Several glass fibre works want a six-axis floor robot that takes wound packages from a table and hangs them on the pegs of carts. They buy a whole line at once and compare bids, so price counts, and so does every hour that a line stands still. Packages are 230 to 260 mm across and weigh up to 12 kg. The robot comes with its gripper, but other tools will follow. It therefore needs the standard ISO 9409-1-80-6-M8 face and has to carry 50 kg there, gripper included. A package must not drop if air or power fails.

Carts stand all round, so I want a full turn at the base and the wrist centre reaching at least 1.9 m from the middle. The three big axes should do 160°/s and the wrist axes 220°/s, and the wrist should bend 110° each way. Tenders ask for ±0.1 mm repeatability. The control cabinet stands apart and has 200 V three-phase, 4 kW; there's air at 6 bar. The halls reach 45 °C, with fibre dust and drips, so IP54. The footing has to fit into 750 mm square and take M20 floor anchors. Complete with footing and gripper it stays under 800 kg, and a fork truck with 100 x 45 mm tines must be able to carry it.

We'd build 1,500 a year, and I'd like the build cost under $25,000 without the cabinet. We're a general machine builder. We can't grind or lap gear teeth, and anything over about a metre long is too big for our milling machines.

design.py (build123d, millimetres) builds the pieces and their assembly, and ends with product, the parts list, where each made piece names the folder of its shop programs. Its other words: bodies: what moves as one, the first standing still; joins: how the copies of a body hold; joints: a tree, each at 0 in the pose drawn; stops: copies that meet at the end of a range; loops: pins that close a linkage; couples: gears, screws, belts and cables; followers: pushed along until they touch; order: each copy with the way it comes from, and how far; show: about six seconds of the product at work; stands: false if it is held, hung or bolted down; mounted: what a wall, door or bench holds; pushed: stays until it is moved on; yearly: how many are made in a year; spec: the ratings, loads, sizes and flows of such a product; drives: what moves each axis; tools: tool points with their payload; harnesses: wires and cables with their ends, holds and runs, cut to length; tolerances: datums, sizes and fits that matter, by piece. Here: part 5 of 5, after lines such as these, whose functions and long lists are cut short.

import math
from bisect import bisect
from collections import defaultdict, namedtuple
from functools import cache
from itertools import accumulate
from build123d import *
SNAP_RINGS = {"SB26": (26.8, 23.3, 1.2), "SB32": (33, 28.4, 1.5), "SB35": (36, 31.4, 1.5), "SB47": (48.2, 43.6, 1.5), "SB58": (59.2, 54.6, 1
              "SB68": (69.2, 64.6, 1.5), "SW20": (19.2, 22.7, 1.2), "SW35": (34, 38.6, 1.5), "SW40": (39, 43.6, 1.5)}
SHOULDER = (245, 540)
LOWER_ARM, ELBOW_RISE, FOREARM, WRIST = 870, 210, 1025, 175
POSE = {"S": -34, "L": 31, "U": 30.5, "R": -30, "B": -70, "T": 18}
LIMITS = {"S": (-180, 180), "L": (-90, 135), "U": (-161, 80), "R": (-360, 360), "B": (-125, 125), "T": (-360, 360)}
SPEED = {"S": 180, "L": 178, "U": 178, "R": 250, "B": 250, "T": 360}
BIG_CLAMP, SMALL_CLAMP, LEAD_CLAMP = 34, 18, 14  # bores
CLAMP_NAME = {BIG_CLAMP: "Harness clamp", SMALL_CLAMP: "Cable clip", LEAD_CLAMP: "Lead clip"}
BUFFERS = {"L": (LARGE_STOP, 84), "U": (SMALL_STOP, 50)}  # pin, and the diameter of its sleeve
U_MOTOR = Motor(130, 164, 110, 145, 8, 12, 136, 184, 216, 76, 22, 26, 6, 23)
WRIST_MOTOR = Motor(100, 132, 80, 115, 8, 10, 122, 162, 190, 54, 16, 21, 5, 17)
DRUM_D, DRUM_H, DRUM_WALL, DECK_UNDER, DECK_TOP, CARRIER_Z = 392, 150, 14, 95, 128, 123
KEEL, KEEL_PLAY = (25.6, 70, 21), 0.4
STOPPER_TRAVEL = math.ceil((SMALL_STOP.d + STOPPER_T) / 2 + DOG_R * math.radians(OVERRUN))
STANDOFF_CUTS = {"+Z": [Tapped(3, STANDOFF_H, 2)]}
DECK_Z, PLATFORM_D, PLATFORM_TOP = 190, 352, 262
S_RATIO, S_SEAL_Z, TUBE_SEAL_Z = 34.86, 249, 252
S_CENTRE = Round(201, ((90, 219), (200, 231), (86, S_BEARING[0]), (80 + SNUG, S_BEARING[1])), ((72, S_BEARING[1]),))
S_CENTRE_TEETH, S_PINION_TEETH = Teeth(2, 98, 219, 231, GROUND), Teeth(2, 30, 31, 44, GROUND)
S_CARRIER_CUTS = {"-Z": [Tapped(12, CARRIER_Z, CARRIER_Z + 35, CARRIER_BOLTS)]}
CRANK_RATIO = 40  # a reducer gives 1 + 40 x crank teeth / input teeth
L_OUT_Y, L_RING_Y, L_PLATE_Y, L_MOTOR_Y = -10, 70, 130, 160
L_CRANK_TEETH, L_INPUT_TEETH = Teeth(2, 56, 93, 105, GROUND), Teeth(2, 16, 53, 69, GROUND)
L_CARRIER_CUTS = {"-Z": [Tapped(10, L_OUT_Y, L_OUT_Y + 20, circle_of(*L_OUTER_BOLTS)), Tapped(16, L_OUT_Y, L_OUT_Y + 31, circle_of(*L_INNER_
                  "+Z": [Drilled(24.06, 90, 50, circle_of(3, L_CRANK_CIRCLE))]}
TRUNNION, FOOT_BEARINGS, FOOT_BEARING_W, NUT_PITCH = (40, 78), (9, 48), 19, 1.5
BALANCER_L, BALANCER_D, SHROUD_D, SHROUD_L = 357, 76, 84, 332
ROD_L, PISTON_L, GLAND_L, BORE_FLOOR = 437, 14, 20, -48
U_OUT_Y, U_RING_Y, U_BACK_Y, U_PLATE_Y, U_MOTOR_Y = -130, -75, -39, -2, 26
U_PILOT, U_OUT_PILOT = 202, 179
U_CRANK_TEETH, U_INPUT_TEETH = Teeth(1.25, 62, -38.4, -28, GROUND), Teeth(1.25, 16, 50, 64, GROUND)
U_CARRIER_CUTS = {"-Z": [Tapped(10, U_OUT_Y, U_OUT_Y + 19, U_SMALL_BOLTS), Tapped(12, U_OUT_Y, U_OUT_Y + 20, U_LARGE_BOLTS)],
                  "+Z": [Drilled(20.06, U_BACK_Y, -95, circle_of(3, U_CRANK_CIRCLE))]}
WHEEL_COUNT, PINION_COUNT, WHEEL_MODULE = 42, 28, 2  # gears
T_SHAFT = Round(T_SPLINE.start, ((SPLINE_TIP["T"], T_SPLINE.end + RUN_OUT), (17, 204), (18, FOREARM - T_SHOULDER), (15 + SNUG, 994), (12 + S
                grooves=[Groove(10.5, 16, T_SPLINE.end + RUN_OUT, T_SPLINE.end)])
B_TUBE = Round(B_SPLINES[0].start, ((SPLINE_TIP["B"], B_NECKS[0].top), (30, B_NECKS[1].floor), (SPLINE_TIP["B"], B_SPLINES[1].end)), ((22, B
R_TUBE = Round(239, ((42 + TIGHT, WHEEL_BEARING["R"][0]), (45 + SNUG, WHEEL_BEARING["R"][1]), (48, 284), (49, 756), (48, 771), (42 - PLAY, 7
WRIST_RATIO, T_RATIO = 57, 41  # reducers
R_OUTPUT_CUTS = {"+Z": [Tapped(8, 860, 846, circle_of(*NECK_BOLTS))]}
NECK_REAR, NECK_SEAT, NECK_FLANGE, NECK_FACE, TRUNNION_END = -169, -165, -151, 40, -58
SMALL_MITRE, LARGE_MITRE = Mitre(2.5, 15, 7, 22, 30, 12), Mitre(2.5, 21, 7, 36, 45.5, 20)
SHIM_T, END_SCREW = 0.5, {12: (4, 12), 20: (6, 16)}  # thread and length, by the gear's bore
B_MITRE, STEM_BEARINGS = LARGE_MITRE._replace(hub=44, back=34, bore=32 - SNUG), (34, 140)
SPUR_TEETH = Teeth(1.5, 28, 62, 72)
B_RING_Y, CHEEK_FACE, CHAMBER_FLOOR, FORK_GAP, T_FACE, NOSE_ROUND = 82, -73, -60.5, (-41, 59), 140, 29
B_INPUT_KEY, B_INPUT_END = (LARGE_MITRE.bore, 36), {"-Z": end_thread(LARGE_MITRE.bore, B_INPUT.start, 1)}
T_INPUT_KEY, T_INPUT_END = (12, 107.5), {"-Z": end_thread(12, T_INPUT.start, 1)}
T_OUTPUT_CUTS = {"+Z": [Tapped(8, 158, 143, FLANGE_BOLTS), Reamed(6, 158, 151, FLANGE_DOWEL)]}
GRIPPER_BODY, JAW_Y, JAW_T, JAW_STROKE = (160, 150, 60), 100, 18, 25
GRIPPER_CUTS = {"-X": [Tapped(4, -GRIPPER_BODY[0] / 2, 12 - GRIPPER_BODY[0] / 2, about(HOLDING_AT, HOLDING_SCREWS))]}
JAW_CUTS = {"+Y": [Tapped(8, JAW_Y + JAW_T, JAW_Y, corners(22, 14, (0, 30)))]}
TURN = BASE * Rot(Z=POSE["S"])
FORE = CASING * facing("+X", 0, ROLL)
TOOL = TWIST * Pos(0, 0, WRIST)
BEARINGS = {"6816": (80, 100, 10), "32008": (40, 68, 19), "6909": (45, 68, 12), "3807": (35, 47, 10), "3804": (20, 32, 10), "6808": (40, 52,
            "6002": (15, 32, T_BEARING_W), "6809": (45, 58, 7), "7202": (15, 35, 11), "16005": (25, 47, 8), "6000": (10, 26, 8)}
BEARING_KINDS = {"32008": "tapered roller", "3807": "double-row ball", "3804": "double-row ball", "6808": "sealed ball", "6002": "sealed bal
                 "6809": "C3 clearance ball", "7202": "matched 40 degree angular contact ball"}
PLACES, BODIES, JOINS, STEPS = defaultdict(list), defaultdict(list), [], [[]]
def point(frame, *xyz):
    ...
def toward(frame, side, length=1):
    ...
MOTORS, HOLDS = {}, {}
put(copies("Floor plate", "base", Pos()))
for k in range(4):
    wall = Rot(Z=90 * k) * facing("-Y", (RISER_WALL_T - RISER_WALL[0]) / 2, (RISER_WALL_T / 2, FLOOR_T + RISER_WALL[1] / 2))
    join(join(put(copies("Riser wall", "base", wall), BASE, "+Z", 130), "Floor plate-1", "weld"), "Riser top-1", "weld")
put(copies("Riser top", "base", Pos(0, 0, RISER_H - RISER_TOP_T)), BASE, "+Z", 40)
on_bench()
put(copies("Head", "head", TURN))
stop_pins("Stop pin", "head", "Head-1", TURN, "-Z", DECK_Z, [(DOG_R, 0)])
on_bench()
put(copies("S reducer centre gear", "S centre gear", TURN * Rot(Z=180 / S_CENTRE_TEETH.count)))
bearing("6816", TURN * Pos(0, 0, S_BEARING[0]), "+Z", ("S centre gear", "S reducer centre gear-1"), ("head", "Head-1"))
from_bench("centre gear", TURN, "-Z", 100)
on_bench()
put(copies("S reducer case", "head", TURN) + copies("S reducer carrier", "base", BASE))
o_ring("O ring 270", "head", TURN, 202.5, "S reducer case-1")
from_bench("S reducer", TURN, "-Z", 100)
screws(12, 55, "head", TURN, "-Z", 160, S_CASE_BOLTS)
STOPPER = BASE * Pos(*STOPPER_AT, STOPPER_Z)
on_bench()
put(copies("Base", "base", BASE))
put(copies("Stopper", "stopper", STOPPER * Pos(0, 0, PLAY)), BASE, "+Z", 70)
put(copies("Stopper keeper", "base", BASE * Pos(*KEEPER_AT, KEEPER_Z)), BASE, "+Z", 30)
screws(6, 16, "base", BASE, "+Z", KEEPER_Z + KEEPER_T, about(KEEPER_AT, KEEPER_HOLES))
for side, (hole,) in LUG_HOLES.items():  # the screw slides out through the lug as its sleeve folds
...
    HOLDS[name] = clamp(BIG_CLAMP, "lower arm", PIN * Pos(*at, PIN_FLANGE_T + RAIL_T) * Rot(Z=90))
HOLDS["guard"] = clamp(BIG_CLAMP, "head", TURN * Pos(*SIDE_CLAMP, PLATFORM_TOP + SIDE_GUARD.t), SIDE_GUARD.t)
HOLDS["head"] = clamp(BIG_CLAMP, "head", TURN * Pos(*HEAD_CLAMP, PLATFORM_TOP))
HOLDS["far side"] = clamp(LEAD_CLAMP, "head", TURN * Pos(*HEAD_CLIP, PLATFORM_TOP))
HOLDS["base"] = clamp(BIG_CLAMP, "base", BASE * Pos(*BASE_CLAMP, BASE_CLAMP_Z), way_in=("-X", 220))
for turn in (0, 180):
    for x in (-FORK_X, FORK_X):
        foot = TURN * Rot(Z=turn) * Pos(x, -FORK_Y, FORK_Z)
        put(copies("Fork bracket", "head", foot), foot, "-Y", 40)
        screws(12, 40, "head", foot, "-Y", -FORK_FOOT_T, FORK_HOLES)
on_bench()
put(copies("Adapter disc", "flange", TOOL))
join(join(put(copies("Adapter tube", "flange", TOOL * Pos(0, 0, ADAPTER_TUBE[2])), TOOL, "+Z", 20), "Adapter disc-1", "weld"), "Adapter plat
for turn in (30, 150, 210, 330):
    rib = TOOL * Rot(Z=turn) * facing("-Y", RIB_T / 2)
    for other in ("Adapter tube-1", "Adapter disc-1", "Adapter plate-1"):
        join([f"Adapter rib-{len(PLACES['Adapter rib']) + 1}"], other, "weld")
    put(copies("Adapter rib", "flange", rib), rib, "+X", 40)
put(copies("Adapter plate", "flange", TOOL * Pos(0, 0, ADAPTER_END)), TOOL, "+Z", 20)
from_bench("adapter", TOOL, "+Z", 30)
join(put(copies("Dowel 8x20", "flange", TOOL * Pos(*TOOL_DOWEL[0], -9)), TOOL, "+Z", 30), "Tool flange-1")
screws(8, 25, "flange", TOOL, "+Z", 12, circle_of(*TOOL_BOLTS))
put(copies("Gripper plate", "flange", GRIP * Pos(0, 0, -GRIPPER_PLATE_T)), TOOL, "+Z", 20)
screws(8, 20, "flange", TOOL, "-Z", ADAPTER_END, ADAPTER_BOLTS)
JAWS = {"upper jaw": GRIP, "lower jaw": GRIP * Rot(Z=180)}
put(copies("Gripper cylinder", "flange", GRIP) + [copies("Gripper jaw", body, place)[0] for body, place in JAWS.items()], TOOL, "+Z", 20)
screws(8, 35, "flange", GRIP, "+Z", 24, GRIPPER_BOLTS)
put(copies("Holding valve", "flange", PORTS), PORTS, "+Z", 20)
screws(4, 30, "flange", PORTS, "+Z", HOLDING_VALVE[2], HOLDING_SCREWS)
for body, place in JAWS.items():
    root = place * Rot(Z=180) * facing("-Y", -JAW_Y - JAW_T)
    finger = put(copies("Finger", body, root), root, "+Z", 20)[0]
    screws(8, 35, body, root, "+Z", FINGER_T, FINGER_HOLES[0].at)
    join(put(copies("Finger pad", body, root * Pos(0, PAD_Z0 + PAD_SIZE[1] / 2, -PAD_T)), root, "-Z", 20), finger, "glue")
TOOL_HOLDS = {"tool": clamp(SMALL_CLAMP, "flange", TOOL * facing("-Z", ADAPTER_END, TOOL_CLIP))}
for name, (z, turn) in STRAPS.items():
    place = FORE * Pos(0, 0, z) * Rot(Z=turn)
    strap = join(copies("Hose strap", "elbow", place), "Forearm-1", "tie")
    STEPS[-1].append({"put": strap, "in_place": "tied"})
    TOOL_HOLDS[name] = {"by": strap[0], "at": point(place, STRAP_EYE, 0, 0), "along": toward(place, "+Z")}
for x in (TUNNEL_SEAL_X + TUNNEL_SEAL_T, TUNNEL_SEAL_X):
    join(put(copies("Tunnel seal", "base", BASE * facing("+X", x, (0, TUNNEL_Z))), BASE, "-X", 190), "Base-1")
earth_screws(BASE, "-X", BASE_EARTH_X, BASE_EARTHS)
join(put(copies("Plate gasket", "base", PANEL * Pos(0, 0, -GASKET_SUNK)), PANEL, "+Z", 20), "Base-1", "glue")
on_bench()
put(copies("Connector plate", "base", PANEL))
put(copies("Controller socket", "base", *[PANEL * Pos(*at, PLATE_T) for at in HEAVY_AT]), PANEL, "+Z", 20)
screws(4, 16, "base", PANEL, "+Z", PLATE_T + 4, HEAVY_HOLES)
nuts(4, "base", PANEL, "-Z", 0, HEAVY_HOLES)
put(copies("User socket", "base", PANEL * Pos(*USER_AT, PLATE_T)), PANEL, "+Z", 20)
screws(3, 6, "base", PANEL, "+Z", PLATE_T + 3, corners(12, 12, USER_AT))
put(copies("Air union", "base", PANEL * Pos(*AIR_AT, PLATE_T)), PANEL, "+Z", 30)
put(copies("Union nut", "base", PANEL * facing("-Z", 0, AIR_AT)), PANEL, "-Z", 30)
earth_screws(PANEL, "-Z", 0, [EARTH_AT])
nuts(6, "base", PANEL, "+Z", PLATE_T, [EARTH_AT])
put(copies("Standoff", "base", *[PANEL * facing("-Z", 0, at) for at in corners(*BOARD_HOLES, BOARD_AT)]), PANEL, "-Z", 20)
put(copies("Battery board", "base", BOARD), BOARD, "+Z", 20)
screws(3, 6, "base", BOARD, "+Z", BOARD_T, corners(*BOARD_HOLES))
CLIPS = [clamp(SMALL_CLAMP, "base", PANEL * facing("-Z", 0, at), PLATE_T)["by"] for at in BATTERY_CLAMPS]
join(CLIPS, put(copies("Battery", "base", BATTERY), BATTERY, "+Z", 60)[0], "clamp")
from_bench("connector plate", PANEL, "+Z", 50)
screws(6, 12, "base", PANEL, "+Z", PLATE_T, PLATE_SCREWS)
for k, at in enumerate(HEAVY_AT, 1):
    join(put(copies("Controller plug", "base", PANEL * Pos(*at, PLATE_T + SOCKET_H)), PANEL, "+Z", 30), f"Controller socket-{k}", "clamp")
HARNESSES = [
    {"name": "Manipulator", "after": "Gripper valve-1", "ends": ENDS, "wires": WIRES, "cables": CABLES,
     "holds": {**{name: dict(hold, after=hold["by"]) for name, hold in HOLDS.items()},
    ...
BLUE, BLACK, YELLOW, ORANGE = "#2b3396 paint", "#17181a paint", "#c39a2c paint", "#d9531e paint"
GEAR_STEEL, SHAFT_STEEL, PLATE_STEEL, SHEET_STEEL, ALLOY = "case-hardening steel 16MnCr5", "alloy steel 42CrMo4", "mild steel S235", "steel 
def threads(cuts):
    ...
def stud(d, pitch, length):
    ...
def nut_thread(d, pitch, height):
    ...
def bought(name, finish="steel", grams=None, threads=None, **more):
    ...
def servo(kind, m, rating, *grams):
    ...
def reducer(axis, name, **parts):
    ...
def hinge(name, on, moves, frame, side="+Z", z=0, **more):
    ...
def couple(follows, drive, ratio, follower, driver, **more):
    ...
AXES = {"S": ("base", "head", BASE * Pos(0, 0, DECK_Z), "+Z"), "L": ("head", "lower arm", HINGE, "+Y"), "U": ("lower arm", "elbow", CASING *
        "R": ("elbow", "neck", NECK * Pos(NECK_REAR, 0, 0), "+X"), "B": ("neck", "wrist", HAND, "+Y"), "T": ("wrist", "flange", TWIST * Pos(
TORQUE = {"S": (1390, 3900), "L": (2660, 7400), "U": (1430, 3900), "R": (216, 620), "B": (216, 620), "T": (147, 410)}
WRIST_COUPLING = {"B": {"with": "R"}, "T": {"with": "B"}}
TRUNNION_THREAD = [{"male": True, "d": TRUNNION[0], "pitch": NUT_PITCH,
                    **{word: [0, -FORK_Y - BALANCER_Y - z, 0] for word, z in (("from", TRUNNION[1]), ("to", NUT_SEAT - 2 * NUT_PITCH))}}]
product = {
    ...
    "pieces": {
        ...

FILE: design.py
        **servo("U motor", U_MOTOR, "2.4 kW 11.5 N m 17 A, to 4700 rpm, with 24 V brake 16 N m", 6900, 3100, 1800, 250),
        **servo("Wrist motor", WRIST_MOTOR, "0.9 kW 3.2 N m 4 A, to 3800 rpm, with 24 V brake 5 N m", 3000, 1400, 900, 150),
        **reducer("S", "hollow cycloidal reducer RV-200C, ratio 34.86, 1960 N m, with angular contact main bearings",
                  case=(BLUE, 26000, {}), carrier=("steel", 26700, S_CARRIER_CUTS), centre_gear=("steel", 2900, {})),
        **reducer("L", "cycloidal reducer RV-320E, ratio 141, 3136 N m, with angular contact main bearings",
                  case=(BLUE, 14500, {}), carrier=("steel", 26500, L_CARRIER_CUTS), crank_gear=("steel", 1000, {})),
        **reducer("U", "cycloidal reducer RV-160N, ratio 156, 1600 N m, with angular contact main bearings",
                  case=(BLUE, 6800, {}), carrier=("steel", 13800, U_CARRIER_CUTS), crank_gear=("steel", 500, {})),
        **reducer("R", "hollow cycloidal reducer 148 mm, ratio 57, 268 N m, with cross roller output bearing",
                  case=(BLUE, 2200, {}), output=(BLUE, 3100, R_OUTPUT_CUTS), input=("steel", 700, {})),
        **reducer("B", "through-bolt cycloidal reducer 148 mm, ratio 57, 268 N m, with cross roller output bearing",
                  case=(BLUE, 1400, {}), output=(BLUE, 2800, {}), input=("steel", 350, B_INPUT_END), end_plate=(BLUE, 380, {})),
        **reducer("T", "cycloidal reducer 122 mm, ratio 41, 167 N m, with cross roller output bearing",
                  case=(BLUE, 1000, {}), output=("steel", 1600, T_OUTPUT_CUTS), input=("steel", 100, T_INPUT_END)),
        # The reducers' maker supplies each input gear, ground to match the gears that it drives
        **{name: bought(f"input gear for {unit}, module {teeth.module:g}, {teeth.count} teeth, case-hardened, flanks and keyed bore ground", material=GEAR_STEEL)
           for name, unit, teeth in (("S pinion", "RV-200C", S_PINION_TEETH), ("L input gear", "RV-320E", L_INPUT_TEETH), ("U input gear", "RV-160N", U_INPUT_TEETH))},
        # The mitre gears come from a bevel gear maker in pairs, marked with their mounting distances
        **{name: bought(f"mitre gear module {gear.module:g}, {gear.count} teeth, {hub}, generated, crowned, case-hardened and lapped with its mate", material=GEAR_STEEL)
           for name, gear, hub in (("Small mitre gear", SMALL_MITRE, "keyed bore 12"), ("Large mitre gear", LARGE_MITRE, "keyed bore 20"),
                                   ("B mitre pinion", B_MITRE, "on a ground hollow stem"))},
        **{f"Balancer {part}": bought("gas spring balancer 8 kN, stroke 371, with trunnion, rod shroud and bushed eye", BLUE, grams, thread)
           for part, grams, thread in (("cylinder", 11000, TRUNNION_THREAD), ("rod", 4500, None))},
        **{f"Gripper {part}": bought("wide pneumatic parallel gripper, two cylinders of bore 40 at 6 bar, with closing springs of 350 N a jaw and synchronising rack", "aluminium", grams, threads(cuts))
           for part, grams, cuts in (("cylinder", 3000, GRIPPER_CUTS), ("jaw", 1100, JAW_CUTS))},
        **{f"Bearing {kind} {ring} ring": bought(f"{BEARING_KINDS.get(kind, 'ball')} bearing {kind}, %d x %d x %d" % size)
           for kind, size in BEARINGS.items() for ring in ("inner", "outer")},

        **{name: bought(f"ISO4762 {name.split()[1]}", "blackened steel") for name in PLACES if name.startswith("Screw")},
        "Screw M12x40 with thread lock": bought("ISO4762 M12x40", "zinc steel"),
        **{f"Lock nut M{d}": bought(f"ISO10511 M{d}", "zinc steel") for d in (4, 6)},
        **{name: bought(f"radial lip seal {name[5:].replace('x12', 'x12.5')} NBR", "black rubber", material="rubber NBR") for name in PLACES if name.startswith("Seal")},
        "Seal 70x85x8": bought("radial lip seal 70x85x8 FKM", "black rubber", material="rubber FKM"),  # the S pinion runs at 12.5 m/s
        **{f"End cap {size}": bought(f"sealing end cap VK {size}, steel in NBR", finish, material="rubber NBR") for size, finish in (("28x4", "black rubber"), ("68x8", BLUE))},
        "O ring 270": bought("O-ring G270 NBR, cord 5.7", "black rubber", material="rubber NBR"),
        "O ring 195": bought("O-ring 195 NBR, cord 3.5", "black rubber", material="rubber NBR"),
        "O ring 65": bought("O-ring 65 x 3 NBR", "black rubber", material="rubber NBR"),
        "Plate gasket": bought("self-adhesive closed-cell EPDM foam strip 4 x 3", "black rubber", material="foam"),
        **{f"Snap ring {kind}": bought(f"snap ring {kind} x {size[2]}", "blackened steel", material="spring steel", flexible=True) for kind, size in SNAP_RINGS.items()},
        **{f"Shim {bore}": bought(f"shim ring DIN 988 for a {bore} mm shaft, 0.2 to 0.8 thick as the mesh needs") for bore in END_SCREW},
        **{f"End washer M{d}": bought(f"shaft end washer for M{d}, 2 thick", "blackened steel") for d, _ in END_SCREW.values()},
        "Bearing nut with thread lock": bought("slotted bearing nut DIN 981 KM8, M40x1.5", threads=nut_thread(TRUNNION[0], NUT_PITCH, 9)),
        "Union nut": bought("bulkhead lock nut M20x1", "nickel brass", threads=nut_thread(20, 1, 6)),
        "Countersunk screw with thread lock": bought("ISO10642 M4x12", "blackened steel"),
        "Key": bought("parallel key DIN 6885 A 4 x 4 x 10"),
        "Dowel 12x50": bought("ISO2338 12x50"),
        "Diamond pin": bought("diamond locating dowel 12 x 50, hardened and ground"),
        "Dowel 8x20": bought("ISO2338 8x20"),
        "Dowel 6x12": bought("ISO2338 6x12"),
        "Washer M8": bought("hardened washer 8.4 x 18 x 2", "blackened steel"),
        "Washer M20": bought("ISO7089 M20", "zinc steel"),
        "Foot bolt": bought("ISO4017 M20x55", "blackened steel"),
        "Toothed washer M6": bought("toothed lock washer DIN 6798 A 6.4", "zinc steel"),
        "Earth screw": bought("ISO4762 M6x12", "zinc steel"),
        "Grease plug": bought("socket taper plug DIN 906 M10x1, with sealant", "zinc steel", 4, stud(10, 1, 8)),
        "Standoff": bought("hexagon standoff M3 x 8, male and female", "brass", 2, stud(3, 0.5, 4) + threads(STANDOFF_CUTS)),
        "Air union": bought("push-in bulkhead union for 10 mm hose, M20x1, with a plug-in branch for four 3 mm hoses", "nickel brass", 60, stud(20, 1, 16)),
        **{f"{axis} buffer": bought(f"buffer sleeve {d} x {stop.stand} for a {stop.d} mm pin, polyurethane 95 Shore A", "black rubber", material="TPU") for axis, (stop, d) in BUFFERS.items()},
        "S buffer": bought("buffer washer 38 x 10 x 6, polyurethane 95 Shore A", "black rubber", material="TPU"),
        "Tube bush": bought("push-in cable bushing with rounded mouth, for a 60 mm bore", "black plastic", 20, material="PA6"),
        "Holding valve": bought("twin pilot-operated check valve, flange-mounted", "aluminium", 90),
        "Harness clamp": bought(f"rubber-lined split two-hole cable clamp, {BIG_CLAMP} mm", "zinc steel", 90),
        **{CLAMP_NAME[bore]: bought(f"rubber-lined two-hole cable clip, {bore} mm", "zinc steel", 20) for bore in (SMALL_CLAMP, LEAD_CLAMP)},
        "Controller socket": bought("heavy-duty bulkhead socket size 16 B with modular crimp insert, 40 A and 10 A contacts", "#9a9c9e paint", 240),
        "Controller plug": bought("heavy-duty hood size 16 B with gland, modular crimp insert and latch clip", "#9a9c9e paint", 270),
        "Hose strap": bought("double-loop cable tie, 9 wide, that clips a hose to a tube", "white plastic", 6, material="PA6", flexible=True),
        "User socket": bought("M23 flange socket, 26 pins", "nickel brass", 60),
        "Battery": bought("lithium battery ER17505 3.6 V 3.6 Ah in a sleeve of 18 x 52, with leads, not rechargeable", "#6a3d8f plastic", 28),
        "Gripper valve": bought("valve terminal with one 5/2 solenoid valve 24 V 1 W, a pressure switch and a 26-pin M23 socket", BLUE, 260),
    },
    "bodies": BODIES,
    "joins": JOINS,
    "joints": [
        *[hinge(axis, *AXES[axis], range=[limit - POSE[axis] for limit in LIMITS[axis]]) for axis in AXES],
        *[hinge(f"{axis} rotor", m["on"], f"{axis} rotor", m["shaft"]) for axis, m in MOTORS.items()],
        hinge("S centre gear", "head", "S centre gear", TURN, z=S_CENTRE.start),
        *[hinge(f"{axis} crank {k + 1}", "lower arm", f"{axis} crank {k + 1}", place, z=teeth.start)
          for axis, teeth in (("L", L_CRANK_TEETH), ("U", U_CRANK_TEETH)) for k, place in enumerate(CRANKS[axis])],
        hinge("R shaft", "elbow", "R shaft", FORE, z=R_TUBE.start),
        hinge("B shaft", "elbow", "B shaft", FORE, z=B_TUBE.start),
        hinge("T shaft", "elbow", "T shaft", FORE, z=T_SHAFT.start),
        hinge("B input", "neck", "B input", B_IN, z=NECK_FACE),
        hinge("rear cross shaft", "neck", "rear cross shaft", CROSS, z=43),
        hinge("idler", "wrist", "idler", IDLER_AT, z=SPUR_TEETH.start),
        hinge("front cross shaft", "wrist", "front cross shaft", FRONT_AT, z=43),
        hinge("T input", "wrist", "T input", T_IN, z=T_FACE),
        {"name": "stopper", "type": "slide", "on": "base", "moves": "stopper", "at": point(STOPPER, 0, 0, -KEEL[2] / 2), "axis": toward(STOPPER, "+Y"),
         "range": [-STOPPER_TRAVEL, STOPPER_TRAVEL]},
        hinge("balancer foot", "head", "balancer cylinder", CYLINDER, "+Y"),
        {"name": "balancer stroke", "type": "slide", "on": "balancer cylinder", "moves": "balancer rod", "at": point(CYLINDER, 0, 0, BALANCER_L),
         "axis": toward(CYLINDER, "+Z"), "range": [ROD_L + BORE_FLOOR - STRUT.length, ROD_L + BALANCER_L - GLAND_L - PISTON_L - STRUT.length]},
        *[{"name": body, "type": "slide", "on": "flange", "moves": body, "at": point(place, 0, 0, 30), "axis": toward(place, "+Y"), "range": [0, JAW_STROKE]}
          for body, place in JAWS.items()],
    ],
    "stops": [{"joint": "stopper", "at": at, "between": ["Stopper-1", f"S buffer-{k}"]} for k, at in enumerate((-STOPPER_TRAVEL, STOPPER_TRAVEL), 1)],
    "loops": [{"between": ["balancer rod", "lower arm"], "at": point(CYLINDER, 0, 0, STRUT.length), "axis": toward(CYLINDER, "+Y")}],
    "followers": [{"joint": "stopper", "between": ["Stopper-1", "Stop pin-1"], "pushed": True}],
    "couples": [
        couple("S centre gear", "S", -S_RATIO, "S reducer centre gear-1", "S reducer carrier-1", unit=True),
        couple("S rotor", "S centre gear", S_CENTRE_TEETH.count / S_PINION_TEETH.count, "S pinion-1", "S reducer centre gear-1"),
        *[couple(f"{axis} crank {k}", axis, sign * CRANK_RATIO, f"{axis} reducer crank gear-{k}", f"{axis} reducer {output}-1", unit=True)
          for axis, sign, output in (("L", -1, "carrier"), ("U", 1, "case")) for k in (1, 2, 3)],
        couple("L rotor", "L crank 1", L_CRANK_TEETH.count / L_INPUT_TEETH.count + 1 / CRANK_RATIO, "L input gear-1", "L reducer crank gear-1"),
        couple("U rotor", "U crank 1", U_CRANK_TEETH.count / U_INPUT_TEETH.count + 1 / CRANK_RATIO, "U input gear-1", "U reducer crank gear-1"),
        couple("R shaft", "R", -WRIST_RATIO, "R reducer input-1", "R reducer output-1", unit=True),
        couple("B input", "B", WRIST_RATIO, "B reducer input-1", "B reducer end plate-1", unit=True),
        couple("B shaft", "B input", 1, "B mitre pinion-1", "Large mitre gear-1"),
        couple("T input", "T", -T_RATIO, "T reducer input-1", "T reducer output-1", unit=True),
        couple("front cross shaft", "T input", -1, "Small mitre gear-3", "Small mitre gear-4"),
        couple("idler", "front cross shaft", -1, "Idler gear-1", "Spur gear-2"),
        couple("rear cross shaft", "idler", -1, "Spur gear-1", "Idler gear-1"),
        couple("T shaft", "rear cross shaft", 1, "Small mitre gear-1", "Small mitre gear-2"),
        *[couple(f"{axis} rotor", f"{axis} shaft", -WHEEL_COUNT / PINION_COUNT, f"{axis} pinion-1", f"{axis} wheel-1") for axis in "RBT"],
        couple("lower jaw", "upper jaw", 1, "Gripper jaw-2", "Gripper jaw-1", unit=True),
    ],
    "drives": [
        *[{"joint": axis, "by": [m["stator"], m["rotor"]], "rated": TORQUE[axis][0], "peak": TORQUE[axis][1], "speed": SPEED[axis], "brake": True,
           **WRIST_COUPLING.get(axis, {})} for axis, m in MOTORS.items()],
        {"joint": "upper jaw", "by": ["Gripper cylinder-1", "Gripper jaw-1"], "rated": 1960, "peak": 1960, "speed": 100},
    ],
    "tools": [{"on": "Tool flange-1", "at": point(TOOL, 0, 0, 0), "payload_kg": 50}],  # the gripper's 12 kg are part of this
    "harnesses": HARNESSES,
    "order": STEPS[0],
    "show": [{"move": {"upper jaw": JAW_STROKE}, "seconds": 0.4},
             {"move": {"S": -15, "L": -25, "U": -10, "B": 30}, "seconds": 1},
             {"move": {"S": 95, "L": 0, "U": -38, "R": -POSE["R"], "B": 136.5, "T": 90}, "seconds": 1.6},
             {"move": {"L": 12, "U": -32, "B": 118.5}, "seconds": 0.6},
             {"move": {"upper jaw": 0}, "seconds": 0.4},
             {"move": {"L": -10, "U": -30, "B": 138.5}, "seconds": 0.6},
             {"move": {"S": 0, "L": 0, "U": 0, "R": 0, "B": 0, "T": 0}, "seconds": 1.8}],
    "stands": False,
    "mounted": ["Floor plate-1"],  # by eight floor anchors
    "tolerances": {"Head": {"features": [{"at": [0, 142, DECK_Z + 5], "size": "H7"}, {"at": [SHOULDER[0], L_RING_Y + 3, SHOULDER[1] + 142], "size": "H7"}]},
                   "Lower arm": {"features": [{"at": [0, L_OUT_Y + 2, 122.5], "size": "H7"}, {"at": [0, U_OUT_Y + 2, LOWER_ARM - U_OUT_PILOT / 2], "size": "H7"}]},
                   "Base": {"features": [{"at": [0, 115, CARRIER_Z + 2], "size": "H7"}]}},
    # 556 kg of robot; riser 80, fork brackets 17 and gripper 12 kg are estimates.
    # The drives and the connector box are sealed; what runs down the cable tube meets only insulated wire, and drains through the foot cover
    "spec": {"grams": 665000, "volts": 200, "watts": 4000, "ip": 54, "ambient": 45},
}
